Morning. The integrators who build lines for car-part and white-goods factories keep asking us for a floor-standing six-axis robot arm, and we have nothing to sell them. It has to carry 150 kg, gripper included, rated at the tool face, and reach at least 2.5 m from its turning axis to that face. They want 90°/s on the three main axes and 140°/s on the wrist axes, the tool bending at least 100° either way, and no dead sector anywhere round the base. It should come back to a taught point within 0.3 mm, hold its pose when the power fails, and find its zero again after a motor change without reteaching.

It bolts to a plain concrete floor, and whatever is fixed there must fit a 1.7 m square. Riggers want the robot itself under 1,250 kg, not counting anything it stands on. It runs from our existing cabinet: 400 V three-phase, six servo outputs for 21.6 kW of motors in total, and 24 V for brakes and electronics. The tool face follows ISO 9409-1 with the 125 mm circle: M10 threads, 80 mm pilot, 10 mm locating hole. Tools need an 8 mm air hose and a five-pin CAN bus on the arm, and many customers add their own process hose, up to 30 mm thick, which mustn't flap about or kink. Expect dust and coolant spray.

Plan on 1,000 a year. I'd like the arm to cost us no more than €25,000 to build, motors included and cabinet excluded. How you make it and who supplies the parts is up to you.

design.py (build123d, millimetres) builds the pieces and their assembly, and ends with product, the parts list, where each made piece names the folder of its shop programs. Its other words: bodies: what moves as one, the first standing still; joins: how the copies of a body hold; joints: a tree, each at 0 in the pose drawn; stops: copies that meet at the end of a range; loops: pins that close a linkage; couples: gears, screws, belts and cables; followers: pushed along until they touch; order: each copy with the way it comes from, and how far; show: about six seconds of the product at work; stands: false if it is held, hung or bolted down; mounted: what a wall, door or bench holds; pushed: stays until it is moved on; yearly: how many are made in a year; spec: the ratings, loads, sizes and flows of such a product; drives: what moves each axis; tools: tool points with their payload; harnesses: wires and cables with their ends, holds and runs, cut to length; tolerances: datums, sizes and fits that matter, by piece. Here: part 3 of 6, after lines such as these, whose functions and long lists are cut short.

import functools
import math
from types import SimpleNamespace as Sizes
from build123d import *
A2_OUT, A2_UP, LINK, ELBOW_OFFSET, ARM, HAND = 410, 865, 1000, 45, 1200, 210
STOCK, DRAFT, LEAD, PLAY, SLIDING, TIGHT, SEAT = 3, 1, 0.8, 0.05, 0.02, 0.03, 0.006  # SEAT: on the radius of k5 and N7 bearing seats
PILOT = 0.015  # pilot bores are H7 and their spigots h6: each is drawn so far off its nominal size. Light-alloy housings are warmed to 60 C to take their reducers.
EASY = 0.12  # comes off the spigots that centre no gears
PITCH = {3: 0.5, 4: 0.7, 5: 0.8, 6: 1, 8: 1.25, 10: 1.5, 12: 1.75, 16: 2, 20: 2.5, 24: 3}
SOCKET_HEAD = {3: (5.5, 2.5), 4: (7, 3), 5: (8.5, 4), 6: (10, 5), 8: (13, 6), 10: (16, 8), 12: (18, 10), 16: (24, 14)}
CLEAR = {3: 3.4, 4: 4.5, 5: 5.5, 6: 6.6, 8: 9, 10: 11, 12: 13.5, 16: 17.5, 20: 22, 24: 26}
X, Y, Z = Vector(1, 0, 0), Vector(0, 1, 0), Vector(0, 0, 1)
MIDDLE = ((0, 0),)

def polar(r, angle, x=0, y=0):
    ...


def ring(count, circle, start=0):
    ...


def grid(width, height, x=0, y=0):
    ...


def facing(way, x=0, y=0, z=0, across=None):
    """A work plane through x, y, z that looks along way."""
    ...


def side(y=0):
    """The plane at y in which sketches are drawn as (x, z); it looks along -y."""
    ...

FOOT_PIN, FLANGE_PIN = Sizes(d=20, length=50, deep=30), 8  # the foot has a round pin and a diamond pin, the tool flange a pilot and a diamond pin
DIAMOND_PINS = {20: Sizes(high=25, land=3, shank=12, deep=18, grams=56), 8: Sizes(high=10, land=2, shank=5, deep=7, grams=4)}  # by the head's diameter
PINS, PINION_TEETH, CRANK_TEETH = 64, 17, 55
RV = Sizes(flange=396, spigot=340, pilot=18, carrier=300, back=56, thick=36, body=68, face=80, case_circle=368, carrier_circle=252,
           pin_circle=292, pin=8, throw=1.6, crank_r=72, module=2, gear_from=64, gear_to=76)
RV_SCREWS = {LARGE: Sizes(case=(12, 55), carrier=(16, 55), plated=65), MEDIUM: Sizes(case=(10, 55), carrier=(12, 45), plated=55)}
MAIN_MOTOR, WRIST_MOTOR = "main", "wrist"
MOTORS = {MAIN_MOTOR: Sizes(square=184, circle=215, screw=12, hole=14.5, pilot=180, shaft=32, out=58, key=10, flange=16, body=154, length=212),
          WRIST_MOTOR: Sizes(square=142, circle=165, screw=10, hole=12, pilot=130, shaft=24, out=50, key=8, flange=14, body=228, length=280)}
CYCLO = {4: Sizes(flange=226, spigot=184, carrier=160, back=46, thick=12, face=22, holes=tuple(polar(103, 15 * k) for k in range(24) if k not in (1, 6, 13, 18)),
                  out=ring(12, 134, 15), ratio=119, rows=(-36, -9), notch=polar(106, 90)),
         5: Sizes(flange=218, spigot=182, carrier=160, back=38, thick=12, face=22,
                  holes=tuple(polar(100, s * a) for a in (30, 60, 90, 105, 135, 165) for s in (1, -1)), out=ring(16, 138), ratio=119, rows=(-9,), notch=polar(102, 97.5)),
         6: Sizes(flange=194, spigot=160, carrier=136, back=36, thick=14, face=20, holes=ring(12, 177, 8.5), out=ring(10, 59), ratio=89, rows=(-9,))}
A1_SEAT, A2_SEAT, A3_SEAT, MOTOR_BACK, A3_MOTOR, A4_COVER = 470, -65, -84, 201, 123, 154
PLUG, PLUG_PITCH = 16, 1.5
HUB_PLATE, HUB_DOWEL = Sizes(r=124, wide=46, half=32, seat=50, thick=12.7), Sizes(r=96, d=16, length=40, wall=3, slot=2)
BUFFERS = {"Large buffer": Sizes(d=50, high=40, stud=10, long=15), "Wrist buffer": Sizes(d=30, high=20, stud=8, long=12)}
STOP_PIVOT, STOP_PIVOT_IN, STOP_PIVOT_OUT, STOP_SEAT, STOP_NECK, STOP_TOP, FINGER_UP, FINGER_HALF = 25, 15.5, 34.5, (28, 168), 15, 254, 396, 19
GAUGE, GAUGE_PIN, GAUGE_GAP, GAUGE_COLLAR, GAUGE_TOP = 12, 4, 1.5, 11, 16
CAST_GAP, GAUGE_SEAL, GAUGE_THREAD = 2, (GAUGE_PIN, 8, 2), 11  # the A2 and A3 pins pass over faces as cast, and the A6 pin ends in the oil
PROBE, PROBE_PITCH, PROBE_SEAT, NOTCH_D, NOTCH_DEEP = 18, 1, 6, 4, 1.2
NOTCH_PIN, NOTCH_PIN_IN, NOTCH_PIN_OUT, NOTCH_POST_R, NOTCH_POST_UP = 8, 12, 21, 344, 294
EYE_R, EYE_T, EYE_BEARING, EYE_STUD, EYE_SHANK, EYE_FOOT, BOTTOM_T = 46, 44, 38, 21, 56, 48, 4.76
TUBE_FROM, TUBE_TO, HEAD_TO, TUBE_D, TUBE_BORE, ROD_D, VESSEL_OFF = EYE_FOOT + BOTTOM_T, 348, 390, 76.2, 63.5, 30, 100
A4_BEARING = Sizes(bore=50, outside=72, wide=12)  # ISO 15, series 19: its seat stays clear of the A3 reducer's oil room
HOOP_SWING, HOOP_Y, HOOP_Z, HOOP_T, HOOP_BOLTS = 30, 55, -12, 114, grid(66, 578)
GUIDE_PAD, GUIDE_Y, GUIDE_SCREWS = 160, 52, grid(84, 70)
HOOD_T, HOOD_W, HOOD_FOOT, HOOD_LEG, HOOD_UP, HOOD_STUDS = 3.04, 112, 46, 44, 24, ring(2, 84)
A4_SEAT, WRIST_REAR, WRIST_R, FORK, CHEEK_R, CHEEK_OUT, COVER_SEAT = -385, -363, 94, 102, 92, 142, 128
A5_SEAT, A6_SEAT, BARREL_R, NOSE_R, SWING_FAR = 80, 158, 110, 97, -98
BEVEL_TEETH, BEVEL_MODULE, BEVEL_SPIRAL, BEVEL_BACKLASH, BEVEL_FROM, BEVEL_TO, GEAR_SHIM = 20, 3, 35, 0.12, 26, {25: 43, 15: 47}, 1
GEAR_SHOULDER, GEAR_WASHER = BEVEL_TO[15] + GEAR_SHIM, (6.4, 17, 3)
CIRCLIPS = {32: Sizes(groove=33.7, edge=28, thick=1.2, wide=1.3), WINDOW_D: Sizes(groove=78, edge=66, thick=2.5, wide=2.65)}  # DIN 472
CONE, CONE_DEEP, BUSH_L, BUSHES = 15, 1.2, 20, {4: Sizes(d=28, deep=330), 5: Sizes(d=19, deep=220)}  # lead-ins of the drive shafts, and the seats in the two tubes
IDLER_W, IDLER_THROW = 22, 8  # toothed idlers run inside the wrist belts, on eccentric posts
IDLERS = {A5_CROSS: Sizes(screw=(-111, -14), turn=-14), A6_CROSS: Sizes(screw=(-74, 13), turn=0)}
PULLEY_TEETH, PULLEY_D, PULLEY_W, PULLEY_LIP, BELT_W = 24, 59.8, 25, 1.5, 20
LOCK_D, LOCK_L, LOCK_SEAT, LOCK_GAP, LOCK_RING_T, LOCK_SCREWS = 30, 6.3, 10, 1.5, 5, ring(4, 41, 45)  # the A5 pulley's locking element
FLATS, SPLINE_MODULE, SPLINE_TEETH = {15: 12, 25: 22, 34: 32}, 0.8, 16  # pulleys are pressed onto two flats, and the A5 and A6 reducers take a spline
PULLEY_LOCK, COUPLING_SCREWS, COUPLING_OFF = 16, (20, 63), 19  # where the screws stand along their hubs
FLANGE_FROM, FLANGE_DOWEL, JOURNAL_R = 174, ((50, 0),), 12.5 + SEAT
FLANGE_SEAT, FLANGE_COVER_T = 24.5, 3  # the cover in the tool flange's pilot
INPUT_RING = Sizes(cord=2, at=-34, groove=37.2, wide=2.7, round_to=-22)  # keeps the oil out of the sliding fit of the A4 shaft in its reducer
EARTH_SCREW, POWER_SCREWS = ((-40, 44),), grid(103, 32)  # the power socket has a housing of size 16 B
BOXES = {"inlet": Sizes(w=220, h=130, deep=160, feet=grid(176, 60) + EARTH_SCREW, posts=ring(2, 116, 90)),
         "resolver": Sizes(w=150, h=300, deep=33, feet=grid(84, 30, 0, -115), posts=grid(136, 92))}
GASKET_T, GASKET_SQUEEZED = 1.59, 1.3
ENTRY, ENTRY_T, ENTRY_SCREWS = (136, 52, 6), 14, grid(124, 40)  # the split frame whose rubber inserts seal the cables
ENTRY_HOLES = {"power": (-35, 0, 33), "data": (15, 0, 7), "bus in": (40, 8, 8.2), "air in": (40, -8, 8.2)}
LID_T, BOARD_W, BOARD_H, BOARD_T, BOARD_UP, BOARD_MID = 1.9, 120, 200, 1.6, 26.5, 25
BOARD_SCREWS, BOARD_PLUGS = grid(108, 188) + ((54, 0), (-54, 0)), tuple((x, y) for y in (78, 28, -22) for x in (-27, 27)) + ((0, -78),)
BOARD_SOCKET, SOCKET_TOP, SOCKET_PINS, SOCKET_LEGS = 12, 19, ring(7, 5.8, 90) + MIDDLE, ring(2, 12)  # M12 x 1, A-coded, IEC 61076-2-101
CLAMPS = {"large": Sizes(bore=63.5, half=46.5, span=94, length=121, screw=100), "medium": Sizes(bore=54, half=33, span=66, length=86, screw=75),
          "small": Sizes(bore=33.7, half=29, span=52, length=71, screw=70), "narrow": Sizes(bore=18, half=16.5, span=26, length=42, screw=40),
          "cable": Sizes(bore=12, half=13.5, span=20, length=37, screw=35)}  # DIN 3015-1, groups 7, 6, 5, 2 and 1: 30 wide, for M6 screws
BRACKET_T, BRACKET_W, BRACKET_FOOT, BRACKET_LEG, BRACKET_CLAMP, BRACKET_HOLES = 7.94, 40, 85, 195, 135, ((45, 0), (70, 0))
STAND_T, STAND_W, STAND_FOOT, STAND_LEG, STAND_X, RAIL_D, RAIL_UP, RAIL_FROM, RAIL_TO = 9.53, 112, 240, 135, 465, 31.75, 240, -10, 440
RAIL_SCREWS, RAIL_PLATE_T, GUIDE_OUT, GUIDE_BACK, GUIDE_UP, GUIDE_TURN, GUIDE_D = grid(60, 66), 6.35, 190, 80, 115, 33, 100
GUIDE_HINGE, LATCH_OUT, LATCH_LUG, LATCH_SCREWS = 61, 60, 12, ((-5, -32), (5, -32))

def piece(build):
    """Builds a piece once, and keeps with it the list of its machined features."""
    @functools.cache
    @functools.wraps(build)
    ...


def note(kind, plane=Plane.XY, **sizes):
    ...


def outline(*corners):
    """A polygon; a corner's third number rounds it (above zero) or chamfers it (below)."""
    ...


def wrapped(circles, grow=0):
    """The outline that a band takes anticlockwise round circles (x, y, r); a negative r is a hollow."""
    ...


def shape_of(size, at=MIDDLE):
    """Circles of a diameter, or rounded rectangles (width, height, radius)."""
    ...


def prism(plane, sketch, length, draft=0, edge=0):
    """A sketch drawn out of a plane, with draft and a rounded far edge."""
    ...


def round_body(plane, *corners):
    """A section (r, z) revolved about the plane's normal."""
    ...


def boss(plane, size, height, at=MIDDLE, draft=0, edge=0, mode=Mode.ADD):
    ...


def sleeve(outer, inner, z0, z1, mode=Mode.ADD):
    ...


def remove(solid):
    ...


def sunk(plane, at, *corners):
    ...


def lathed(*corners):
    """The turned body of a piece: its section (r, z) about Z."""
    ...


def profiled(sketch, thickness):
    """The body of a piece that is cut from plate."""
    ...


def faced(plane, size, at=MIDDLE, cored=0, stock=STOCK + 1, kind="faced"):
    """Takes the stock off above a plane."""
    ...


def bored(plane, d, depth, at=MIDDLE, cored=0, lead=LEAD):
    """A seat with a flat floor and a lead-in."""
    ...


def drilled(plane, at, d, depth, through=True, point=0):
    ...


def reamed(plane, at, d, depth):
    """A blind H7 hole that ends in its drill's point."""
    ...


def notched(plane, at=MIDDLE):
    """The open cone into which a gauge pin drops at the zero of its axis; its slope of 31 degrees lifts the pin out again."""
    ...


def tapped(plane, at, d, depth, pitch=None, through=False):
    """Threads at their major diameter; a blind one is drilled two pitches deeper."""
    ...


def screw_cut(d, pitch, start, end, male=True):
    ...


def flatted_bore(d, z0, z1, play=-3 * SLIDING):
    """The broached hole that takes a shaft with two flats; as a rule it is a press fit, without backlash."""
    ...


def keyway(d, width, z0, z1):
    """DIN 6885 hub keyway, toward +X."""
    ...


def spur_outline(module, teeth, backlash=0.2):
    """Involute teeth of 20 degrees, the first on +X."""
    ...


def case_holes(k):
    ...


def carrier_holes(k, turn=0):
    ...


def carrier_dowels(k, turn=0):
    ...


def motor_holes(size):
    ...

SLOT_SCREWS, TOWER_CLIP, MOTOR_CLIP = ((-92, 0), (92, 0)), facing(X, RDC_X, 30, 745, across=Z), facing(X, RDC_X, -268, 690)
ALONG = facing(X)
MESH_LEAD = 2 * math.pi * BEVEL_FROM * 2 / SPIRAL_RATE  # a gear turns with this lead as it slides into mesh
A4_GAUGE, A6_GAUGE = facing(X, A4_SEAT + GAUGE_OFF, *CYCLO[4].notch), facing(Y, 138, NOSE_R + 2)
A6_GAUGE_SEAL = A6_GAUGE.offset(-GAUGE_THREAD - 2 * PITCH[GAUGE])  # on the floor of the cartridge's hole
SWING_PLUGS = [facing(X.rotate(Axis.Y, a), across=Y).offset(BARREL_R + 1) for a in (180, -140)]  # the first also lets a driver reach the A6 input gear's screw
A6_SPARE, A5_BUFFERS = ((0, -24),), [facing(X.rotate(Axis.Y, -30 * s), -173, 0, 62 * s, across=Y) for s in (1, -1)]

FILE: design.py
@piece
def make_a5_cover():
    """Its spigot centres the cheek on the A5 reducer's output."""
    deep, r = COVER_SEAT - FORK + 3.5, (100 - SLIDING) / 2
    with BuildPart() as cover:
        lathed((42, -deep, -0.5), (r, -deep, -1), (r, 0), (81, 0, -0.5), (81, 5, -1), (58, 5), (58, 14, -2), (0, 14), (0, 4), (42, 4))
        drilled(Plane.XY.offset(5), CYCLO[5].out, CLEAR[8], 5)
    return cover.part


@functools.cache
def swing_housing_skin():
    with BuildPart() as swing:
        add(round_body(facing(Y), (0, SWING_FAR - STOCK), (78, SWING_FAR - STOCK), (101, -55, 60), (BARREL_R + 1, 0), (BARREL_R - 1, A5_SEAT + STOCK), (0, A5_SEAT + STOCK)))
        add(round_body(ALONG, (0, 20), (80, 20), (84, 92, 10), (NOSE_R, 106, 6), (NOSE_R, A6_SEAT + 2), (0, A6_SEAT + 6)))
        boss(A6_GAUGE.offset(-12), (34, 62, 15), 12 + STOCK, ((0, -10),), 6)
        boss(facing(Y, 0, 0, 4 - BARREL_R), (24, 18, 6), A5_SEAT - 2, draft=DRAFT, edge=3)
    return swing.part


@functools.cache
def swing_housing_rooms():
    with BuildPart() as rooms:
        add(round_body(facing(Y), (0, -135), (44, -135), (46, SWING_FAR - STOCK), (46, -68), (78, -68, 8), (88, -40, 40), (88, A5_SEAT + STOCK), (86, 120), (0, 120)))
        boss(ALONG.offset(43), 68, 80, mode=Mode.SUBTRACT)
        add(round_body(ALONG, (0, 40), (19, 40), (19, 120), (77, 120), (77, 200), (0, 204)))
    return rooms.part


@piece
def make_swing_housing():
    with BuildPart() as swing:
        add(swing_housing_skin())
        remove(swing_housing_rooms())
        near, far, front = facing(Y, y=A5_SEAT), side(SWING_FAR), ALONG.offset(A6_SEAT)
        faced(near, 2 * BARREL_R + 5, cored=170, stock=18)
        bored(near, CYCLO[5].spigot + PILOT, 40, cored=174)
        tapped(near, CYCLO[5].holes, 8, 26)
        bored(near, NOTCH_PIN, NOTCH_PIN_IN, (CYCLO[5].notch,), lead=0)
        faced(A6_GAUGE, (40, 68, 16), ((0, -10),))
        tapped(A6_GAUGE, MIDDLE, GAUGE, GAUGE_THREAD)
        bored(A6_GAUGE_SEAL, *GAUGE_SEAL[1:], lead=0)
        drilled(A6_GAUGE_SEAL, MIDDLE, GAUGE_PIN + 1, 8)
        tapped(A6_GAUGE, A6_SPARE, 8, 12)
        faced(far, 168, cored=86)
        bored(far, 100 - 2 * SEAT, 26, cored=86)
        for plug in SWING_PLUGS:
            tapped(plug, MIDDLE, PLUG, 24, PLUG_PITCH, through=True)
        faced(front, 2 * NOSE_R + 10, cored=150)
        bored(front, CYCLO[6].spigot + PILOT, 38, cored=150)
        tapped(front, CYCLO[6].holes, 8, 23)
        bored(ALONG.offset(120), 47 - 2 * SEAT, 120 - GEAR_SHOULDER, cored=36)
        drilled(ALONG.offset(GEAR_SHOULDER), MIDDLE, 42, 6)
    return swing.part


@piece
def make_tool_flange():
    """ISO 9409-1-125: M10 threads and a 10 H7 locating hole on a circle of 125, pilot 80 H7 for a spigot 8 long."""
    top = HAND - FLANGE_FROM
    with BuildPart() as flange:
        lathed((68, 0, -0.5), (99, 0, -0.5), (99, 8), (80, 16), (70, 16), (70, 24), (80, 24), (80, top, -1), (50.5, top), (50, top - 0.5), (40, top - 0.5, -1), (40, FLANGE_SEAT),
               (38, FLANGE_SEAT), (38, 14), (15, 14), (15, 4), (68, 4))
        face, holes = Plane.XY.offset(top), ring(12, 125, 90)
        tapped(face, holes[1:], 10, 15)
        bored(face, 10, 10, holes[:1], lead=0.5)
        drilled(Plane.XY.offset(14), CYCLO[6].out, CLEAR[10], 10)
        reamed(facing(-Z, z=4), FLANGE_DOWEL, DIAMOND_PINS[FLANGE_PIN].shank, 8)  # times the flange to the A6 notch
    return flange.part


@piece
def make_flange_cover():
    with BuildPart() as cover:
        lathed((0, 0), (40.04, 0, -0.5), (40.04, FLANGE_COVER_T), (0, FLANGE_COVER_T))
        tapped(Plane.XY.offset(FLANGE_COVER_T), ((30, 0),), 4, FLANGE_COVER_T, through=True)  # for a puller
    return cover.part


@piece
def make_gauge_cartridge():
    """The probe with which an axis is zeroed screws on in place of its cap. The probe presses the sprung pin onto the next link, and reads when it drops into the notch."""
    with BuildPart() as gauge:
        lathed((0, -10), (GAUGE / 2, -10, -1), (GAUGE / 2, -3), (4.6, -3), (4.6, 0), (11, 0, -0.5), (11, PROBE_SEAT, -0.5), (8.2, PROBE_SEAT), (8.2, PROBE_SEAT + 3),
               (PROBE / 2, PROBE_SEAT + 3), (PROBE / 2, GAUGE_TOP, -0.7), (3.35, GAUGE_TOP), (3.35, 2), (0, 2))
        screw_cut(PROBE, PROBE_PITCH, GAUGE_TOP, PROBE_SEAT + 3)
        screw_cut(GAUGE, PITCH[GAUGE], -10, -3)
        bored(Plane.XY.offset(2), GAUGE_PIN + TIGHT, 12, lead=0)
        reamed(Plane.XY.offset(GAUGE_TOP), MIDDLE, 7, 3)
    return gauge.part

@piece
def make_gauge_pin(length):
    """Hardened, with a ball end that rides out of the notch either way."""
    r = GAUGE_PIN / 2
    with BuildPart() as pin:
        with BuildSketch(Plane.XZ):
            with BuildLine():
                RadiusArc((r, r), (0, 0), r)
                Polyline((0, 0), (0, length), (r, length), (r, r))
            make_face()
        revolve(axis=Axis.Z)
    return pin.part


@piece
def make_gauge_collar():
    with BuildPart() as collar:
        sleeve(6.35, 0, 0, 2)
        bored(Plane.XY.offset(2), GAUGE_PIN - SLIDING, 2, lead=0)
    return collar.part


@piece
def make_notch_pin():
    """Stands in a housing and reaches through the flange of its reducer."""
    r = (NOTCH_PIN + TIGHT) / 2
    with BuildPart() as pin:
        lathed((0, -NOTCH_PIN_IN), (r, -NOTCH_PIN_IN, -0.6), (r, NOTCH_PIN_OUT, -0.4), (0, NOTCH_PIN_OUT))
        notched(Plane.XY.offset(NOTCH_PIN_OUT))
    return pin.part


# ================================================================ mouldings
def cap_section(seat, d):
    r = seat / 2
    return ((0, 0), (r - 2.5, 0), (r - 2.2, -10), (r - 0.6, -10), (r + 0.22, -8), (r + 0.3, 0), (d / 2, 0), (d / 2 - 1, 2.2), (0, 3))


@piece
def make_cap(seat, d):
    with BuildPart() as cap:
        add(round_body(Plane.XY, *cap_section(seat, d)))
    return cap.part


# The liner's two flanges hold it in the collar
LINER_SECTION = ((47.6, -36), (56, -36), (56, -33.5), (GUIDE_D / 2, -33.1), (GUIDE_D / 2, -0.9), (56, -0.5), (55.9, 1.2, 1), (33.3, 8.4, 13), (18, -20, 20),
                 (17, -36), (20, -36), (21, -20.7, 17), (34.8, 4.8, 10), (47.2, 0.8, 0.5))


@piece
def make_guide_liner():
    with BuildPart() as liner:
        add(round_body(Plane.XY, *LINER_SECTION))
    return liner.part


# ================================================================ brackets, hose guide and boxes
def angle(thick, width, foot, leg, foot_holes):
    """A bent angle: the foot lies along +X on z = 0, the leg rises at x = 0. Holes are (from the corner, across, diameter)."""
    inside = 1.6 * thick
    section = outline((0, 0, inside + thick), (foot, 0), (foot, thick), (thick, thick, inside), (thick, leg), (0, leg))
    add(prism(side(width / 2), section, width))
    for along, across, d in foot_holes:
        boss(Plane.XY, d, thick, ((along, across),), mode=Mode.SUBTRACT)
    note("angle", thick=thick, width=width, foot=foot, leg=leg, inside=inside, foot_holes=foot_holes)


def clamp_holes(size):
    return ring(2, CLAMPS[size].span)


@piece
def make_hose_bracket():
    with BuildPart() as bracket:
        angle(BRACKET_T, BRACKET_W, BRACKET_FOOT, BRACKET_LEG, [(*p, CLEAR[8]) for p in BRACKET_HOLES])
        tapped(facing(-X, z=BRACKET_CLAMP, across=Z), clamp_holes("large"), 6, BRACKET_T, through=True)
    return bracket.part


@piece
def make_guide_stand():
    with BuildPart() as stand:
        angle(STAND_T, STAND_W, STAND_FOOT, STAND_LEG, [(STAND_X - 285 + x, y, CLEAR[10]) for x, y in GUIDE_SCREWS])
        tapped(facing(-X, z=RAIL_UP - GUIDE_PAD), RAIL_SCREWS, 8, STAND_T, through=True)
    return stand.part


@piece
def make_socket_bracket():
    """Holds the tool's air and bus sockets on the arm's upper ear."""
    with BuildPart() as bracket:
        profiled(outline((-150, -38, 6), (-62, -38, 6), (-50, -20, 6), (52, -20, 6), (52, 22, 6), (-150, 12, 6))
                 - shape_of(CLEAR[16], ring(2, 66)) - shape_of(16.4, TOOL_SOCKETS), TOOL_PANEL_T)
    return bracket.part


TOOL_SOCKETS, TOOL_PANEL_T, SOCKET_TAIL = ((-128, -10), (-92, -10)), 6.35, 16
HOOD_TOP = facing(-X, z=HOOD_LEG - 12)


@piece
def make_socket_hood():
    """Bent forward over the socket bracket, with two studs for the clips of the tool's cables."""
    with BuildPart() as hood:
        angle(HOOD_T, HOOD_W, HOOD_FOOT, HOOD_LEG, [(HOOD_UP, across, CLEAR[16]) for across, _ in HOOP_BOLTS[:2]])
        tapped(HOOD_TOP, HOOD_STUDS, 6, HOOD_T, through=True)
    return hood.part


@piece
def make_rail_plate():
    with BuildPart() as plate:
        profiled(shape_of((92, 94, 8)) - shape_of(CLEAR[8], RAIL_SCREWS), RAIL_PLATE_T)
    return plate.part


@piece
def make_guide_rail():
    with BuildPart() as rail:
        sleeve(RAIL_D, RAIL_D - 6, 0, RAIL_TO - RAIL_FROM)
    return rail.part


POST_D, POST_L, POST_LEAN, STEM_SCREWS = 57.15, 200, 28, ((0, 70), (-13, 88))


@piece
def make_guide_post():
    with BuildPart() as post:
        sleeve(POST_D, POST_D - 6, -30, POST_L)
        split(bisect_by=Plane.XY.rotated((0, -POST_LEAN, 0)), keep=Keep.TOP)
    return post.part


@piece
def make_rail_clamp(lever):
    """Half of the block that grips the rail; the upper half reaches back to carry the guide."""
    back = GUIDE_BACK + 24 if lever else 38
    with BuildPart() as half:
        profiled(outline((-back, 0.5), (38, 0.5), (38, 28, 4), (-back, 28, 4)) - shape_of(RAIL_D), 50)
        if lever:
            drilled(facing(Y, 0, 28, 25), grid(54, 28), CLEAR[8], 28)
            drilled(facing(Y, 0, 28, 25), ((-GUIDE_BACK, 0),), CLEAR[12], 28)
        else:
            tapped(facing(Y, 0, 28, 25), grid(54, 28), 8, 28, through=True)
    return half.part


@piece
def make_guide_ring(stem):
    """Half of the collar round the liner, with a half-lapped hinge on one side and the latch on the other; the lower half has the stem."""
    r, foot, hand = GUIDE_D / 2, GUIDE_UP, 1 if stem else -1
    knuckle = [(r - 1, 0.5), (GUIDE_HINGE - 9, -9, 8), (GUIDE_HINGE + 9, -9, 8), (GUIDE_HINGE + 9, 8, 8), (r + 4, 16, 6)]
    if stem:
        rest = [(48, 44, 40), (22, 58, 14), (20, foot, 3), (-20, foot, 3), (-22, 58, 14), (-LATCH_OUT, 42, 4), (-LATCH_OUT, 0.5)]
    else:
        rest = [(46, r + 7, 42), (-46, r + 7, 42), (-r - 4, LATCH_LUG, 6), (-LATCH_OUT - 6, LATCH_LUG, 1), (-LATCH_OUT - 6, 0.5)]
    with BuildPart() as half:
        profiled(outline(*[(hand * x, *more) for x, *more in knuckle + rest]) - shape_of(GUIDE_D), 32)
        lap = facing(Z * hand, hand * GUIDE_HINGE, 0, 16)
        drilled(lap.offset(16), MIDDLE, 25, 16, through=False)
        if stem:
            tapped(lap, MIDDLE, 6, 18)
            tapped(LATCH_SEAT, LATCH_SCREWS, 4, 8)
            tapped(facing(Y, 0, foot, 16), MIDDLE, 12, 22)
            tapped(Plane.XY.offset(32), STEM_SCREWS, 6, 12)
        else:
            drilled(lap, MIDDLE, 6.2, 16)
    return half.part


LATCH_SEAT = facing(-X, -LATCH_OUT, 0, 16, across=-Z)


def lid_holes(kind):
    return grid(BOXES[kind].w - 22, BOXES[kind].h - 22) + BOXES[kind].posts


@functools.cache
def box_casting(kind):
    """Stands on its floor, open toward +Z."""
    b = BOXES[kind]
    mouth = facing(-Z, z=b.deep + STOCK)
    with BuildPart() as box:
        boss(mouth, (b.w + 2, b.h + 2, 14), b.deep + 2 * STOCK, draft=DRAFT)
        w, h = b.w / 2 - 5, b.h / 2 - 5
        quarter = [(w, h - 16, 8), (w - 16, h - 16, 4), (w - 16, h, 8)]
        hollow = outline(*[(i * x, j * y, r) for i, j in ((1, 1), (-1, 1), (-1, -1), (1, -1)) for x, y, r in quarter[::i * j]])
        remove(prism(mouth, hollow, b.deep + STOCK - 7, DRAFT))
        for x, y in b.posts:
            add(round_body(facing(Z, x, y), (0, 6), (6 + b.deep / 50, 6), (6, b.deep + STOCK), (0, b.deep + STOCK)) & prism(mouth, shape_of((b.w, b.h, 13)), b.deep, DRAFT))
        if kind == "inlet":
            boss(facing(-Z, z=8), (114, 38, 14), 12, draft=3, mode=Mode.SUBTRACT)
        else:
            boss(facing(Z, 0, BOARD_MID, 6), 11, BOARD_UP - 4, BOARD_SCREWS, 3)
    return box.part


@piece
def make_box(kind):
    b = BOXES[kind]
    with BuildPart() as box:
        add(box_casting(kind))
        faced(facing(-Z), (b.w + 10, b.h + 10, 14))
        drilled(facing(-Z), [(x, -y) for x, y in b.feet], CLEAR[6], 7)
        faced(Plane.XY.offset(b.deep), (b.w + 10, b.h + 10, 14))
        tapped(Plane.XY.offset(b.deep), lid_holes(kind), 5, 13)
        drilled(Plane.XY.offset(7), b.feet, 13, 1, through=False)
        if kind == "resolver":
            drilled(facing(Z, 0, BOARD_MID, BOARD_UP + 2), BOARD_SCREWS, 13, 2, through=False)
            tapped(facing(Z, 0, BOARD_MID, BOARD_UP), BOARD_SCREWS, 3, 8)
        else:
            tapped(facing(-Z), ENTRY_SCREWS, 4, 7, through=True)
    return box.part


INLET_SOCKETS = ((-35, 0), (45, 0), (80, 22), (80, -22))  # motor power, data, tool bus, air


@piece
def make_lid(kind):
    b = BOXES[kind]
    with BuildPart() as lid:
        sketch = shape_of((b.w, b.h, 13)) - shape_of(CLEAR[5], lid_holes(kind))
        if kind == "inlet":
            sketch -= Pos(*INLET_SOCKETS[0]) * (shape_of((86, 35, 3)) + shape_of(CLEAR[4], POWER_SCREWS))
            sketch -= shape_of(25.2, INLET_SOCKETS[1:2]) + shape_of(16.2, INLET_SOCKETS[2:])
        else:
            sketch -= shape_of(BOARD_SOCKET + 0.6, [(x, y + BOARD_MID) for x, y in BOARD_PLUGS])
        profiled(sketch, LID_T)
    return lid.part


@piece
def make_gasket(kind):
    """Under a lid. In the resolver box, the nut of each socket also squeezes it between the lid and the socket's shoulder."""
    b = BOXES[kind]
    windows = shape_of((b.w - 24, b.h - 28, 14)) if kind == "inlet" else shape_of(BOARD_SOCKET, [(x, y + BOARD_MID) for x, y in BOARD_PLUGS])
    with BuildPart() as gasket:
        profiled(shape_of((b.w, b.h, 13)) - shape_of(CLEAR[5], lid_holes(kind)) - windows, GASKET_T)
    return gasket.part


@piece
def make_slot_cover():
    with BuildPart() as cover:
        profiled(outline((-104, -12, 4), (104, -64, 4), (104, 36, 4), (-104, 36, 4)) - shape_of(CLEAR[6], SLOT_SCREWS), 3.04)
    return cover.part


def resolver_net(pin, axis):
    return {"GND": "GND", "EXC": "EXC_A" if axis < 4 else "EXC_B"}.get(pin, f"{pin}{axis}")


@piece
def make_resolver_board():
    with BuildPart() as board:
        holes = [shape_of(d, [(x + u, y + v) for x, y in BOARD_PLUGS for u, v in at]) for d, at in ((1, SOCKET_PINS), (1.5, SOCKET_LEGS))]
        profiled(outline(*grid(BOARD_W, BOARD_H)) - shape_of(3.2, BOARD_SCREWS) - holes, BOARD_T)
    return board.part


# ================================================================ bought parts
@piece
def make_screw(d, length):
    head, key = SOCKET_HEAD[d]
    with BuildPart() as screw:
        add(round_body(Plane.XY, (0, -length), (d / 2, -length, -0.4), (d / 2, 0), (head / 2, 0), (head / 2, d, -d / 12), (0, d)))
        remove(prism(Plane.XY.offset(0.45 * d), outline(*ring(6, key / math.cos(math.pi / 6))), d))
    return screw.part


@piece
def make_hexagon(d, across, height, length=0):
    """A nut; with a length, a bolt or a screw plug."""
    with BuildPart() as part:
        add(prism(Plane.XY, outline(*ring(6, across / math.cos(math.pi / 6))), height))
        add(round_body(Plane.XY, (0, 0), (0.6 * across, 0), (0.6 * across, height, -0.11 * across), (0, height)), mode=Mode.INTERSECT)
        sleeve(d, 0, -length, height, Mode.ADD if length else Mode.SUBTRACT)
    return part.part


@piece
def make_ring(bore, outside, width):
    """A washer, bush or dowel."""
    with BuildPart() as part:
        sleeve(outside, bore, 0, width)
    return part.part


@piece
def make_stud(d, length):
    with BuildPart() as stud:
        sleeve(d, 0, -length, 0)
    return stud.part


@piece
def make_dowel(d, length):
    with BuildPart() as dowel:
        add(round_body(Plane.XY, (0, 0), (d / 2, 0, -d / 10), (d / 2, length, -d / 10), (0, length)))
    return dowel.part


@piece
def make_spring_pin():
    """ISO 8752, heavy duty, as fitted: it is 0.5 thicker when free, and its slot lets it give 0.6 more."""
    p, r = HUB_DOWEL, (HUB_DOWEL.d + SLIDING) / 2
    with BuildPart() as pin:
        add(round_body(Plane.XY, (r - p.wall, 0), (r, 0, -p.d / 10), (r, p.length, -p.d / 10), (r - p.wall, p.length)))
        Box(p.d, p.slot, p.length, align=(Align.MIN, Align.CENTER, Align.MIN), mode=Mode.SUBTRACT)
    return pin.part


@piece
def make_diamond_pin(d):
    """Its head stands on its shoulder, and bears on two lands across the line to the round pin or pilot, so that their distance may differ between the two pieces."""
    p = DIAMOND_PINS[d]
    shank, head = (p.shank + SLIDING) / 2, (d - PLAY) / 2
    with BuildPart() as pin:
        add(round_body(Plane.XY, (0, -p.deep), (shank, -p.deep, -1), (shank, 0), (head, 0), (head, p.high, -d / 10), (0, p.high)))
        relief = outline((p.land / 2, -head), (p.land / 2, -d), (d, -d), (d, d), (p.land / 2, d), (p.land / 2, head), (0.45 * d, 0))
        with PolarLocations(0, 2):
            remove(prism(Plane.XY, relief, p.high))
    return pin.part


@piece
def make_set_screw(d, length):
    with BuildPart() as screw:
        sleeve(d, 0, -length, 0)
        remove(prism(facing(-Z), outline(*ring(6, d / math.sqrt(3))), d / 2))
    return screw.part


@piece
def make_shoulder_screw():
    shoulder, r = STOP_PIVOT_IN + STOP_PIVOT_OUT, (STOP_PIVOT - PLAY) / 2
    with BuildPart() as screw:
        add(round_body(Plane.XY, (0, -shoulder - 27), (10, -shoulder - 27, -1), (10, -shoulder), (r, -shoulder), (r, 0), (18, 0), (18, 16, -1), (0, 16)))
        remove(prism(Plane.XY.offset(7), outline(*ring(6, 12 / math.cos(math.pi / 6))), 10))
    return screw.part


@piece
def make_buffer(name):
    """Bonded to a plate with a stud, so that nothing hard stands in its travel."""
    b = BUFFERS[name]
    with BuildPart() as buffer:
        add(round_body(Plane.XY, (0, -b.long), (b.stud / 2, -b.long, -0.6), (b.stud / 2, 0), (b.d / 2, 0), (b.d / 2, 3), (b.d / 2 - 1, b.high, 2), (0, b.high)))
    return buffer.part


@piece
def make_gauge_spring():
    wire, coil, turns = 0.5, 2.9, 6
    with BuildPart() as spring:
        with BuildLine():
            path = Helix((GAUGE_COLLAR - 2 - wire) / turns, GAUGE_COLLAR - 2 - wire, coil, (0, 0, wire / 2))
        with BuildSketch(Plane(path @ 0, z_dir=path % 0)):
            Circle(wire / 2)
        sweep(is_frenet=True)
    return spring.part


@piece
def make_bearing_ring(bore, outside, width, outer):
    race = round(bore + 0.32 * (outside - bore), 1)
    seat, race = (outside / 2, (race + 0.1) / 2) if outer else (bore / 2, race / 2)
    with BuildPart() as part:
        add(round_body(Plane.XY, (race, 0), (seat, 0, -0.5), (seat, width, -0.5), (race, width)))
    return part.part


@piece
def make_lip_seal(shaft, outside, width, bite=0):
    with BuildPart() as seal:
        r, rim_r, web = shaft / 2, outside / 2, min(2, 0.3 * width)
        add(round_body(Plane.XY, (r + web / 2, 0), (rim_r, 0), (rim_r, width), (rim_r - 0.75 * web, width), (rim_r - 0.75 * web, web), (r + web, web),
                       (r + web, width - web / 2), (r - bite, width - web / 2), (r - bite, width - web)))
    return seal.part


@piece
def make_piston_seal():
    r = TUBE_BORE / 2 + 0.6
    with BuildPart() as seal:
        add(round_body(Plane.XY, (27, 0), (r, 0, -2.6), (r, 7.2, -2.6), (27, 7.2)))
    return seal.part


@piece
def make_tube_plug(d):
    with BuildPart() as plug:
        r = d / 2
        add(round_body(Plane.XY, (0, 0), (r - 5, 0), (r - 5, -12), (r - 3 + TIGHT, -12, -1), (r - 3 + TIGHT, 0), (r, 0), (r, 4, 3), (0, 4)))
    return plug.part


def socket_planes(size):
    """Mouths of a motor's M23 power and resolver sockets."""
    m = MOTORS[size]
    if size == MAIN_MOTOR:
        return [facing(X, m.square / 2 + 2, y, 28 - m.length) for y in (22, -22)]
    return [facing(Z, m.square / 2 + 18, y, 48 - m.length) for y in (20, -20)]


@piece
def make_motor_stator(size):
    m = MOTORS[size]
    with BuildPart() as stator:
        boss(facing(-Z), (m.square, m.square, m.square / 9), m.flange)
        channels = shape_of(3.6 * m.screw, ring(4, m.circle + 20, 45))
        add(prism(facing(-Z), shape_of((m.square - 4, m.square - 4, m.square / 9)) - channels, m.body))
        sleeve(m.pilot - PILOT, 0, 0, 3.5)
        boss(facing(-Z), m.hole, m.flange, motor_holes(size), mode=Mode.SUBTRACT)
        sleeve(m.square / 2 + 2, 0, 14 - m.body, -20, Mode.SUBTRACT)
        sleeve(m.shaft + 6 + PLAY, 0, -m.body, 4, Mode.SUBTRACT)
    return stator.part


@piece
def make_motor_rotor(size):
    m = MOTORS[size]
    with BuildPart() as rotor:
        sleeve(m.shaft - 0.02, 0, 0, m.out)
        sleeve(m.shaft + 6, 0, 8 - m.length, 4)
        sleeve(m.square / 2, 0, 14.2 - m.body, -20.2)
        boss(facing(X, z=m.out / 2 + 2), (m.key - 0.04, m.out - 16, m.key / 2 - 0.1), m.shaft / 2 + 3)
    return rotor.part


@piece
def make_motor_cap(size):
    m = MOTORS[size]
    w, cut = m.square / 2 - 12, m.square / 5
    with BuildPart() as cap:
        add(prism(facing(-Z, z=-m.body), outline(*[(x, y, -cut) for x, y in grid(2 * w, 2 * w)]), m.length - m.body, edge=4))
        boss(facing(-Z, z=-m.body), (60, m.square - 8, 5), m.length - m.body - 10)
        boss(facing(-Z, z=-m.length), 44, 5, edge=2)
        heads = [(facing(-Z, z=-m.length), ring(4, 1.8 * w, 45))]
        heads += [(facing(Y * way, 0, way * (m.square / 2 - 4), 5 - (m.length + m.body) / 2), grid(46, m.length - m.body - 24)) for way in (1, -1)]
        for plane, at in heads:  # the screws of the cap and of its terminal covers
            boss(plane, 8, 2, at)
            boss(plane.offset(0.5), 3.5, 2, at, mode=Mode.SUBTRACT)
        for mouth in socket_planes(size):
            if size == MAIN_MOTOR:
                boss(mouth.offset(-16), 26, 16)
            else:
                boss(mouth.offset(-34), 26, 34)
                boss(facing(X, w - 2, mouth.origin.Y, 24 - m.length), (28, 28, 4), 46, edge=3)
        sleeve(m.square * 0.6, 0, -m.body - 26, -m.body, Mode.SUBTRACT)
        sleeve(62, 0, 6 - m.length, -m.body, Mode.SUBTRACT)
    return cap.part


def make_motor_brake(size):
    return make_ring(MOTORS[size].shaft + 7, MOTORS[size].square * 0.6, 26)


def make_motor_resolver(size):
    return make_ring(MOTORS[size].shaft + 7, 62, 16)


def rv_body(k, *corners, mode=Mode.ADD):
    add(round_body(Plane.XY, *[tuple(v * k for v in c) for c in corners]), mode=mode)


@piece
def make_reducer_case(k):
    """z = 0 is the flange's seat; the output is toward +Z."""
    r, pins = (RV.spigot - PILOT) / 2, RV.pin_circle / 2
    with BuildPart() as case:
        rv_body(k, (158, -RV.back), (r - 1, -RV.back, -1), (r - 1, -RV.pilot - 3), (r, -RV.pilot), (r, 0), (RV.flange / 2, 0), (RV.flange / 2, RV.thick, -1), (r, RV.thick),
                (r, RV.body, -1), (162, RV.body), (162, 56), (158, 56), (158, 28), (pins, 28), (pins, -28), (158, -28))
        boss(Plane.XY.offset(-26 * k), RV.pin * k, 52 * k, ring(PINS, RV.pin_circle * k))
        boss(Plane.XY, CLEAR[RV_SCREWS[k].case[0]], RV.thick * k, case_holes(k), mode=Mode.SUBTRACT)
    return case.part


@piece
def make_reducer_carrier(k):
    r, cranks = (RV.carrier - PILOT) / 2, ring(3, 2 * RV.crank_r * k)
    with BuildPart() as carrier:
        rv_body(k, (23, -54), (144, -54), (144, -48), (136, -48), (136, -27), (23, -27))
        rv_body(k, (23, 27), (136, 27), (136, 48), (r, 48), (r, RV.face, -1), (23, RV.face))
        boss(Plane.XY.offset(-27 * k), 46 * k, 54 * k, ring(3, 2 * RV.crank_r * k, 60))
        boss(Plane.XY.offset(-60 * k), 32 * k + PLAY, 140 * k, cranks, mode=Mode.SUBTRACT)
        boss(Plane.XY.offset((RV.gear_from - 2) * k), 120 * k, 20 * k, cranks, mode=Mode.SUBTRACT)
        boss(facing(-Z, z=RV.face * k), RV_SCREWS[k].carrier[0], 28 * k, carrier_holes(k), mode=Mode.SUBTRACT)
        boss(facing(-Z, z=RV.face * k), HUB_DOWEL.d, HUB_DOWEL.length / 2 + 1, carrier_dowels(k), mode=Mode.SUBTRACT)
    return carrier.part


@piece
def make_reducer_crank(k):
    with BuildPart() as crank:
        sleeve(32 * k, 0, -52 * k, RV.gear_to * k)
        for way in (1, -1):
            boss(facing(Z * way), 50 * k, 26.8 * k, ((way * RV.throw * k, 0),))
        add(prism(Plane.XY.offset(RV.gear_from * k), spur_outline(RV.module * k, CRANK_TEETH), (RV.gear_to - RV.gear_from) * k))
    return crank.part


@piece
def make_reducer_disc(k):
    """One lobe fewer than the case has pins."""
    def edge(angle):
        centre = Vector(*polar(RV.pin_circle / 2, angle)) - Vector(*polar(RV.throw, PINS * angle))
        outward = (Vector(*polar(RV.pin_circle / 2, angle)) - Vector(*polar(RV.throw * PINS, PINS * angle))).normalized()
        return (centre - outward * (RV.pin / 2 + 0.2)) * k

    with BuildPart() as disc:
        with BuildSketch():
            with BuildLine():
                for lobe in range(PINS - 1):
                    Spline([edge((lobe + part) * 360 / (PINS - 1)) for part in (-0.5, -0.35, -0.2, -0.1, -0.04, 0, 0.04, 0.1, 0.2, 0.35, 0.5)])
            make_face()
            Circle(25 * k, mode=Mode.SUBTRACT)
            with PolarLocations(RV.crank_r * k, 6):
                Circle(25 * k + PLAY, mode=Mode.SUBTRACT)
        extrude(amount=25.6 * k)
    return disc.part


@piece
def make_wrist_reducer_case(axis):
    c = CYCLO[axis]
    r, bore = (c.spigot - PILOT) / 2, c.carrier / 2 + 0.3
    rear = [(bore, 2.5 - c.back), (20, 2.5 - c.back), (20, -c.back)] if axis != 4 else [(bore, 7 - c.back), (A4_COVER / 2, 7 - c.back), (A4_COVER / 2, -c.back)]
    races = [corner for z in c.rows[::-1] for corner in ((bore, z + 13), (bore + 6.7, z + 13), (bore + 6.7, z), (bore, z))]
    with BuildPart() as case:
        add(round_body(Plane.XY, *rear, (r, -c.back, -1), (r, 0), (c.flange / 2, 0, -0.5), (c.flange / 2, c.thick, -1), (bore + 5.7, c.thick), (bore + 5.7, c.thick - 6),
                       (bore, c.thick - 6), *races))
        boss(Plane.XY, CLEAR[8], c.thick, c.holes, mode=Mode.SUBTRACT)
        if axis == 6:
            boss(Plane.XY.offset(5), 14, c.thick, c.holes, mode=Mode.SUBTRACT)
            boss(facing(X, z=A6_GAUGE.origin.X - A6_SEAT), GAUGE_PIN + 1, c.spigot, mode=Mode.SUBTRACT)
        else:
            boss(Plane.XY, CLEAR[NOTCH_PIN], c.thick, (c.notch,), mode=Mode.SUBTRACT)
    return case.part


WRIST_INPUTS = {4: (34, -38, 13), 5: (15, -35, -2), 6: (15, -33, -7)}  # shaft, from, to


@piece
def make_wrist_reducer_output(axis):
    c, (_, z0, z1) = CYCLO[axis], WRIST_INPUTS[axis]
    with BuildPart() as output:
        sleeve(c.carrier - PILOT, 0, z0, c.face)
        for z in c.rows:
            sleeve(c.carrier, c.carrier - 8, z - PLAY, z + 13 + PLAY, Mode.SUBTRACT)
        sleeve(46 + PLAY, 0, z0, c.face if axis == 4 else z1 + 1, Mode.SUBTRACT)
        sleeve(60, 0, z0 + 5.9, z0 + 20.1, Mode.SUBTRACT)
        if axis == 4:
            boss(Plane.XY.offset(z0), CLEAR[8], 70, c.out, mode=Mode.SUBTRACT)
            boss(Plane.XY.offset(z0), 14, 17, c.out, mode=Mode.SUBTRACT)
        else:
            boss(facing(-Z, z=c.face), 8 if axis == 5 else 10, 18, c.out, mode=Mode.SUBTRACT)
        if axis == 5:
            sleeve(100, 0, c.face - 4, c.face, Mode.SUBTRACT)
        if axis == 6:
            notched(facing(X, c.carrier / 2, 0, A6_GAUGE.origin.X - A6_SEAT))
            boss(facing(-Z, z=c.face), FLANGE_PIN + PLAY, DIAMOND_PINS[FLANGE_PIN].high + 0.5, FLANGE_DOWEL, mode=Mode.SUBTRACT)
    return output.part


@piece
def make_wrist_reducer_input(axis):
    """The double eccentric; the cycloid discs are not drawn."""
    shaft, z0, z1 = WRIST_INPUTS[axis]
    with BuildPart() as eccentric:
        sleeve(46, 0, z0, z1)
        for way in (1, -1):
            boss(facing(Z * way, z=z0 + 13), 56, 7, ((way, 0),))
        if axis == 4:
            flatted_bore(shaft, z0, z1, SLIDING)
            sleeve(shaft + EASY, 0, z0, INPUT_RING.round_to, Mode.SUBTRACT)
            sleeve(INPUT_RING.groove, 0, INPUT_RING.at - INPUT_RING.wide / 2, INPUT_RING.at + INPUT_RING.wide / 2, Mode.SUBTRACT)
            sleeve(35, 0, z1 - 7, z1, Mode.SUBTRACT)
        else:
            remove(prism(Plane.XY.offset(z0), spur_outline(1.004 * SPLINE_MODULE, SPLINE_TEETH, 0) + shape_of(11.6), z1 - z0))
    return eccentric.part


@piece
def make_belt(centres, idler=None):
    """The belt's back, without its teeth."""
    wheels = [(0, 0, PULLEY_D / 2), (centres, 0, PULLEY_D / 2)]
    if idler:
        wheels.insert(2 if idler[1] > 0 else 1, (centres + idler[0], idler[1], PULLEY_D / 2))
    with BuildPart() as belt:
        add(prism(Plane.XY.offset((PULLEY_W - BELT_W) / 2), wrapped(wheels, 2.4) - wrapped(wheels, 0.03), BELT_W))
    return belt.part


def idler_centre(cross):
    return polar(IDLER_THROW, IDLERS[cross].turn, *IDLERS[cross].screw)


@piece
def make_bellows_coupling():
    """z runs from the motor's flange."""
    with BuildPart() as coupling:
        add(round_body(Plane.XY, (12, 8), (28, 8), (28, 32), (26, 32), (26, 52), (28, 52), (28, 74), (7.5, 74), (7.5, 52), (24, 52), (24, 32), (12, 32)))
        keyway(24, 8, 8, 32)
        for z in COUPLING_SCREWS:
            with Locations((-15, 0, z)):
                Box(30, 1.5, 24, mode=Mode.SUBTRACT)
            sunk(facing(Y, -COUPLING_OFF, 6, z), MIDDLE, (0, 22), (0, -32), (3, -32), (3, -6), (3.3, -6), (3.3, 0), (5.5, 0), (5.5, 22))
    return coupling.part


@piece
def make_locking_element():
    """Two slit rings that meet on a cone, as they stand when they are drawn tight."""
    with BuildPart() as rings:
        sleeve(LOCK_D, 25 - SLIDING, 0, LOCK_L)
        with Locations((LOCK_D / 2, 0, 0)):
            Box(LOCK_D / 2, 1, 3 * LOCK_L, mode=Mode.SUBTRACT)
    return rings.part


@piece
def make_circlip(size):
    c = CIRCLIPS[size]
    with BuildPart() as clip:
        sleeve(c.groove, c.edge, 0, c.thick)
        with Locations((size / 2, 0, 0)):
            Box(size / 2, size / 4, 8, mode=Mode.SUBTRACT)
    return clip.part


@piece
def make_bush(shaft, outside):
    """ISO 2795, chamfered at both ends."""
    bore, r = (shaft + TIGHT) / 2, (outside + TIGHT) / 2
    with BuildPart() as bush:
        add(round_body(Plane.XY, (bore, 0, -0.6), (r, 0, -0.2), (r, BUSH_L, -0.2), (bore, BUSH_L, -0.6)))
    return bush.part


@piece
def make_gauge_cap():
    with BuildPart() as cap:
        add(round_body(Plane.XY, (PROBE / 2, PROBE_SEAT), (11, PROBE_SEAT), (11, 24, 2), (0, 24), (0, 22), (PROBE / 2, 22)))
    return cap.part


@piece
def make_board_socket():
    """Stands on the resolver board; its solder pins are not drawn."""
    shoulder, r = BOXES["resolver"].deep - BOARD_UP - BOARD_T, BOARD_SOCKET / 2
    with BuildPart() as socket:
        add(round_body(Plane.XY, (0, 0), (9, 0), (9, shoulder), (r, shoulder), (r, SOCKET_TOP, -0.5), (4.2, SOCKET_TOP), (4.2, SOCKET_TOP - 8), (0, SOCKET_TOP - 8)))
    return socket.part


@piece
def make_toggle_latch():
    """Base, lever and hook as they stand when it is shut."""
    section = outline((-38, 0), (-4, 0), (-4, 7), (LATCH_LUG, 7), (LATCH_LUG, 1), (LATCH_LUG + 3, 1, 1), (LATCH_LUG + 3, 10, 3), (2, 10), (-2, 16, 4), (-22, 14, 5), (-26, 2), (-38, 2))
    with BuildPart() as latch:
        add(prism(Plane.YZ.offset(-10), section, 20))
        boss(Plane.XY, CLEAR[4], 2, LATCH_SCREWS, mode=Mode.SUBTRACT)
    return latch.part


@piece
def make_accumulator():
    with BuildPart() as vessel:
        add(round_body(Plane.XY, (0, 174), (44, 174, 30), (44, 24, 22), (4, 24), (4, -13), (9, -13), (9, 0), (18, 0), (18, 18), (50, 18, 28), (50, 180, 36), (11, 180), (11, 194, -2), (0, 194)))
    return vessel.part


@piece
def make_pressure_gauge():
    with BuildPart() as gauge:
        add(make_hexagon(PLUG, 22, 12, 12))
        boss(side(13), 50, 26, ((0, 35),), edge=2)
    return gauge.part


@piece
def make_filling_valve():
    with BuildPart() as valve:
        add(make_hexagon(PLUG, 22, 12, 12))
        add(round_body(Plane.XY, (0, 12), (7, 12), (7, 16), (10, 16), (10, 32, -1), (0, 32)))
    return valve.part


@piece
def make_grease_nipple():
    with BuildPart() as nipple:
        add(make_hexagon(6, 7, 3, 6))
        add(round_body(Plane.XY, (0, 3), (2.4, 3), (2.4, 6), (3.25, 7.5), (2, 10), (0, 10)))
    return nipple.part


@piece
def make_o_ring(bore, cord):
    with BuildPart() as part:
        Torus((bore + cord) / 2, cord / 2)
    return part.part


@piece
def make_clamp_half(size):
    c = CLAMPS[size]
    with BuildPart() as half:
        boss(Plane.XY, (c.length, 30, 5), c.half)
        boss(side(15), c.bore, 30, ((0, c.half),), mode=Mode.SUBTRACT)
        boss(Plane.XY, CLEAR[6], c.half, clamp_holes(size), mode=Mode.SUBTRACT)
    return half.part


@piece
def make_power_socket():
    with BuildPart() as socket:
        boss(Plane.XY, (113, 43, 4), 4)
        boss(Plane.XY, (93, 43, 5), 29)
        boss(facing(-Z), (84, 34, 3), 6)
        boss(Plane.XY.offset(12), (85, 35, 3), 20, mode=Mode.SUBTRACT)
        boss(Plane.XY, CLEAR[4], 4, POWER_SCREWS, mode=Mode.SUBTRACT)
    return socket.part


@piece
def make_entry_frame():
    with BuildPart() as frame:
        boss(facing(-Z), ENTRY, ENTRY_T)
        for x, y, d in (*ENTRY_HOLES.values(), *[(*at, CLEAR[4]) for at in ENTRY_SCREWS]):
            boss(facing(-Z, x, y), d, ENTRY_T, mode=Mode.SUBTRACT)
    return frame.part


@piece
def make_panel_socket(thread):
    with BuildPart() as socket:
        add(make_hexagon(thread, thread + 5, 5, SOCKET_TAIL))
        sleeve(thread - 2, 0, 0, 20)
        sleeve(thread - 7, 0, 8, 20, Mode.SUBTRACT)
    return socket.part


# ================================================================ where everything stands
# Screws of reducers are grade 12.9 and tightened to torque. All other threads get locking compound, and outer rings in light alloy retaining compound; neither is listed
# Reducer flanges, the bell and the wrist's covers go on with liquid flange sealant. All six gear trains run in synthetic gear oil; none of these is drawn
ORANGE, BLACK, GREY, STEEL = "#e8772e paint", "#17181b paint", "#34373f paint", "steel"
IRON, ALLOY, MILD, TEMPERED, GEAR_STEEL = "ductile iron", "aluminium A356", "mild steel S235", "alloy steel 42CrMo4", "case-hardening steel 16MnCr5"
PIECES, PLACES, BODIES, JOINS, JOINTS, COUPLES = {}, {}, {"base": []}, [], [], []


def made(material, finish=STEEL, **more):
    return dict(material=material, finish=finish, **more)


def unit(name, grams, finish=STEEL, material="steel", **more):
    return dict(bought=name, grams=round(grams, 1), finish=finish, material=material, **more)


def thread(d, start, end, male=False, pitch=None):
    return {"male": male, "d": d, "pitch": pitch or PITCH[d], "from": list(start), "to": list(end)}


def axial_threads(d, z0, z1, at=MIDDLE, male=False, pitch=None):
    return [thread(d, (x, y, z0), (x, y, z1), male, pitch) for x, y in at]


def fit(name, body, places, what=None):
    """Lists copies of a piece on a body, and gives their names."""
    if what:
        PIECES[name] = what if "bought" in what else dict(what, folder=name.lower().replace(" ", "_"))
    places, before = places if isinstance(places, list) else [places], PLACES.setdefault(name, [])
    names = [f"{name}-{len(before) + k + 1}" for k in range(len(places))]
    before += places
    BODIES.setdefault(body, []).extend(names)
    return names


def on(frame, plane=Plane.XY, at=MIDDLE, up=0):
    return [frame * plane.location * Pos(x, y, up) for x, y in at]


def point(frame, x=0, y=0, z=0):
    return [round(v, 4) for v in (frame * Pos(x, y, z)).position]


def way(frame, x=0, y=0, z=1):
    return [round(v, 7) for v in ((frame * Pos(x, y, z)).position - frame.position).normalized()]


def place_of(copy):
    name, _, number = copy.rpartition("-")
    return PLACES[name][int(number) - 1]


def put(copies, travel=0, frame=None):
    """A step of the order: the copies come in along the frame's Z, from below if travel is negative."""
    if not travel:
        return {"put": copies}
    return {"put": copies, "from": way(frame or place_of(copies[0]), z=travel), "travel": abs(travel)}

def from_the_side(step, direction, reach):
    """The same step for copies that are first brought over their place sideways."""
    return {"put": step["put"], "path": [[step["travel"] * v for v in step["from"]], [reach * v for v in direction]]}


def into_mesh(step, frame):
    """The same step for a spiral gear, which turns on its last 10 mm."""
    return {"put": step["put"], "path": [[length * v for v in step["from"]] for length in (10, step["travel"] - 10)], "lead": MESH_LEAD, "at": point(frame)}


def group(name, steps, travel=0, frame=None):
    return [{"group": name, "steps": steps}, put(["@" + name], travel, frame)]


def join(copies, other, how):
    JOINS.extend([copy, other[0], how] for copy in copies)
    return copies


def hinge(name, parent, child, frame, limits=None, kind="hinge"):
    JOINTS.append({"name": name, "type": kind, "on": parent, "moves": child, "at": point(frame), "axis": way(frame), **({"range": limits} if limits else {})})


def couple(follows, drive, ratio, follower, driver, **more):
    COUPLES.append({"follows": follows, "drive": drive, "ratio": ratio, "between": [follower[0], driver[0]], **more})


def screws(body, d, length, places, finish="blackened steel"):
    """Socket screws, and the step that drives them. Those that are sprayed with the castings are listed apart."""
    name = f"{'Painted screw' if finish == ORANGE else 'Screw'} M{d}x{length}"
    return put(fit(name, body, places, {"bought": f"ISO4762 M{d}x{length}", "finish": finish}), length + 1)


def washers(body, d, places, finish=STEEL):
    return put(fit(f"{'Painted washer' if finish == ORANGE else 'Washer'} M{d}", body, places, {"bought": f"ISO7089 M{d}", "finish": finish}), 20)


def bearing(code, place, shaft_body, shaft, housing_body, housing):
    """Both rings of a bearing, each on its body."""
    kind, grams = BEARINGS[code][3:]
    what = lambda share: unit(f"{kind} {code}", grams * share) if kind else {"bought": f"BEARING {code}"}
    inner = join(fit(f"Bearing {code} inner ring", shaft_body, place, what(0.3)), shaft, "press")  # those of 6905 and 61914 are sliding fits
    return inner + join(fit(f"Bearing {code} outer ring", housing_body, place, what(0.7)), housing, "press")


BEARINGS = {"6002": (15, 32, 9, "", 0), "6005": (25, 47, 12, "", 0), "6205": (25, 52, 15, "", 0), "61914": (70, 100, 16, "ball bearing", 340),
            "6806": (30, 42, 7, "sealed ball bearing", 26), "6904": (20, 37, 9, "sealed ball bearing", 37), "6905": (25, 42, 9, "sealed ball bearing", 42),
            "6910": (A4_BEARING.bore, A4_BEARING.outside, A4_BEARING.wide, "sealed ball bearing", 130), "SL045008": (40, 68, EYE_BEARING, "sealed two-row C3 roller bearing", 550)}


def oil_plugs(body, places):
    what = unit("DIN 910 magnetic screw plug M16x1.5", 45, threads=axial_threads(PLUG, 0, -12, male=True, pitch=PLUG_PITCH))
    return put(fit("Oil plug", body, places, dict(what, finish=ORANGE)), 16)


def pipe_plug(body, frame, plane):
    what = unit("DIN 906 taper screw plug M16x1.5", 11, threads=axial_threads(PLUG, 0, -10, male=True, pitch=PLUG_PITCH))
    return put(fit("Pipe plug", body, on(frame, plane, up=-1), what), 16)


def gauge(body, frame, plane, pin):
    """A cartridge with its pin, which a spring holds back from the next link."""
    at = frame * plane.location
    cartridge = fit("Gauge cartridge", body, at, made("free-cutting steel 11SMnPb30", ORANGE, threads=axial_threads(GAUGE, -3, -10, male=True)
                                                      + axial_threads(PROBE, PROBE_SEAT + 3, GAUGE_TOP, male=True, pitch=PROBE_PITCH)))
    feeler = fit(f"Gauge pin {pin.length}", body, on(at, up=-pin.reach), made("tool steel O1"))
    collar = join(fit("Gauge collar", body, on(at, up=GAUGE_COLLAR), made("free-cutting steel 11SMnPb30")), feeler, "press")
    spring = fit("Gauge spring", body, on(at, up=2), unit("compression spring 0.5x6.3x14", 0.2, material="spring steel"))
    bush = join(fit("Gauge bush", body, on(at, up=GAUGE_COLLAR + 2), unit("sintered bronze bush 4x7x3", 0.6, "bronze", "bronze")), cartridge, "press")
    cap = fit("Gauge cap", body, at, unit("protective screw cap M18x1", 3, ORANGE, "HDPE", threads=axial_threads(PROBE, PROBE_SEAT, GAUGE_TOP + 2, pitch=PROBE_PITCH)))
    steps = [put(cartridge), put(spring, 18), *group(feeler[0] + " with its collar", [put(feeler), put(collar, -pin.length)], 50, at), put(bush, 10)]
    return [*group(cartridge[0] + " complete", steps, pin.reach + 22, at), put(cap, 18)]


def diamond(d):
    p = DIAMOND_PINS[d]
    return unit(f"shouldered diamond dowel pin {d}x{p.high}, shank {p.shank} p6, hardened and ground", p.grams)


def notch_pin(body, frame, axis, housing):
    return put(join(fit("Notch pin", body, on(frame, at=(CYCLO[axis].notch,)), made("steel C45")), housing, "press"), 26)


def caps(body, places, housing):
    return put(join(fit("Access cap", body, places, made("rubber NBR", "black rubber")), housing, "press"), 14)


def buffers(name, body, places):
    b = BUFFERS[name]
    what = unit(f"polyurethane stop buffer {b.d}x{b.high} with stud M{b.stud}", b.d ** 2 * (b.high + 20) / 1000, "black rubber", "rubber PU", threads=axial_threads(b.stud, 0, -b.long, male=True))
    return [put(fit(name, body, at, what), b.long + 4) for at in places]


def lip_seal(size, body, place, seat):
    """A seal of (shaft, bore, width), with its lip toward the place's Z."""
    what = unit("DIN 3760 shaft seal {}x{}x{}".format(*size), size[1] * size[2] / 22, "black rubber", "rubber FKM")
    return join(fit("Shaft seal {}x{}".format(*size), body, place, what), seat, "press")


def hose_clamp(size, body, frame):
    """A split clamp; gives its steps and the hold that it offers the harness."""
    c = CLAMPS[size]
    what = unit(f"DIN 3015 clamp half for conduit {c.bore}", c.bore * 1.2, "black plastic", "PP")
    lower, upper = fit(f"{size.title()} clamp half", body, [frame, frame * Pos(0, 0, 2 * c.half) * Rot(180, 0, 0)], what)
    closing = [put([upper], 30, frame), screws(body, 6, c.screw, on(frame, at=clamp_holes(size), up=2 * c.half))]
    return Sizes(steps=[put([lower], 40, frame)], closing=closing, lower=lower, hold={"by": upper, "at": point(frame, z=c.half), "along": way(frame, 0, 1, 0)})


def motor(size, body, rotor_body, frame, turned=None):
    """A servo motor with its brake and resolver; the frame's Z is the way its shaft points."""
    m, title = MOTORS[size], f"{size.title()} motor"
    name, kilos = {MAIN_MOTOR: ("AC servo motor 400 V 4.8 kW 18 Nm with 24 V brake and resolver", 24),
                   WRIST_MOTOR: ("AC servo motor 400 V 2.4 kW 8 Nm with 24 V brake and resolver", 14)}[size]
    stator = fit(f"{title} stator", body, frame, unit(name, kilos * 560, BLACK))
    rotor = fit(f"{title} rotor", rotor_body, turned or frame, unit(name, kilos * 290))
    brake = fit(f"{title} brake", body, frame * Pos(0, 0, -m.body - 26), unit(name, kilos * 75))
    resolver = fit(f"{title} resolver", body, frame * Pos(0, 0, 8 - m.length), unit(name, kilos * 10, "copper"))
    cap = fit(f"{title} end cap", body, frame, unit(name, kilos * 65, BLACK, "aluminium"))
    return Sizes(stator=stator, rotor=rotor, cap=cap, all=stator + rotor + brake + resolver + cap, frame=frame, size=size)


def motor_screws(body, drive, extra=0):
    m = MOTORS[drive.size]
    return screws(body, m.screw, (35 if drive.size == MAIN_MOTOR else 30) + extra, on(drive.frame, facing(-Z, z=-m.flange), motor_holes(drive.size)))


def set_screw(body, frame, shaft, up):
    return put(fit("Set screw M8x8", body, on(frame, facing(-X, -shaft / 2 - 8, 0, up)), {"bought": "ISO4026 M8x8"}), 14)


def sprung_in(copies):
    """The step for a ring that is stretched or folded into its groove."""
    return {"put": copies, "in_place": "opened"}


def circlip(name, size, body, place, seat):
    what = unit(f"DIN 472 circlip {size}x{CIRCLIPS[size].thick}", size ** 2 / 350, "blackened steel", "spring steel", flexible=True)
    return join(fit(name, body, place, what), seat, "snap")


def mitre_gear(name, hand, bore, body, frame):
    what = f"spiral mitre gear, module {BEVEL_MODULE}, {BEVEL_TEETH} teeth, {hand} hand, case-hardened and ground, bore {bore}"
    return fit(name, body, frame, unit(what, 303 - 4.5 * bore, material=GEAR_STEEL))


def gear_in(body, frame, opening):
    """Shim, gear and washer go in through an opening at the side and onto their shaft. One screw holds them, so that the shim can be changed."""
    shim = fit("Gear shim 15", body, on(frame, up=BEVEL_TO[15]), unit(f"DIN 988 shim ring 15x20x{GEAR_SHIM}", 1.2))
    gear, end = mitre_gear("Small bore mitre gear", "right", 15, body, frame), facing(-Z, z=BEVEL_FROM)
    washer = fit("Gear washer", body, on(frame, end), unit("DIN 6340 hardened heavy washer M6", 4.6))
    steps = [from_the_side(put(copy, -travel, frame), way(opening), 200) for copy, travel in ((shim, 30), (gear, 22), (washer, 14))]
    return gear, [*steps, screws(body, 6, 16, on(frame, end, up=GEAR_WASHER[2]))]


def cartridge_shim(frame, seat):
    return put(fit("Cartridge shim", "wrist", on(frame, up=seat), made("steel DC01")), -seat)
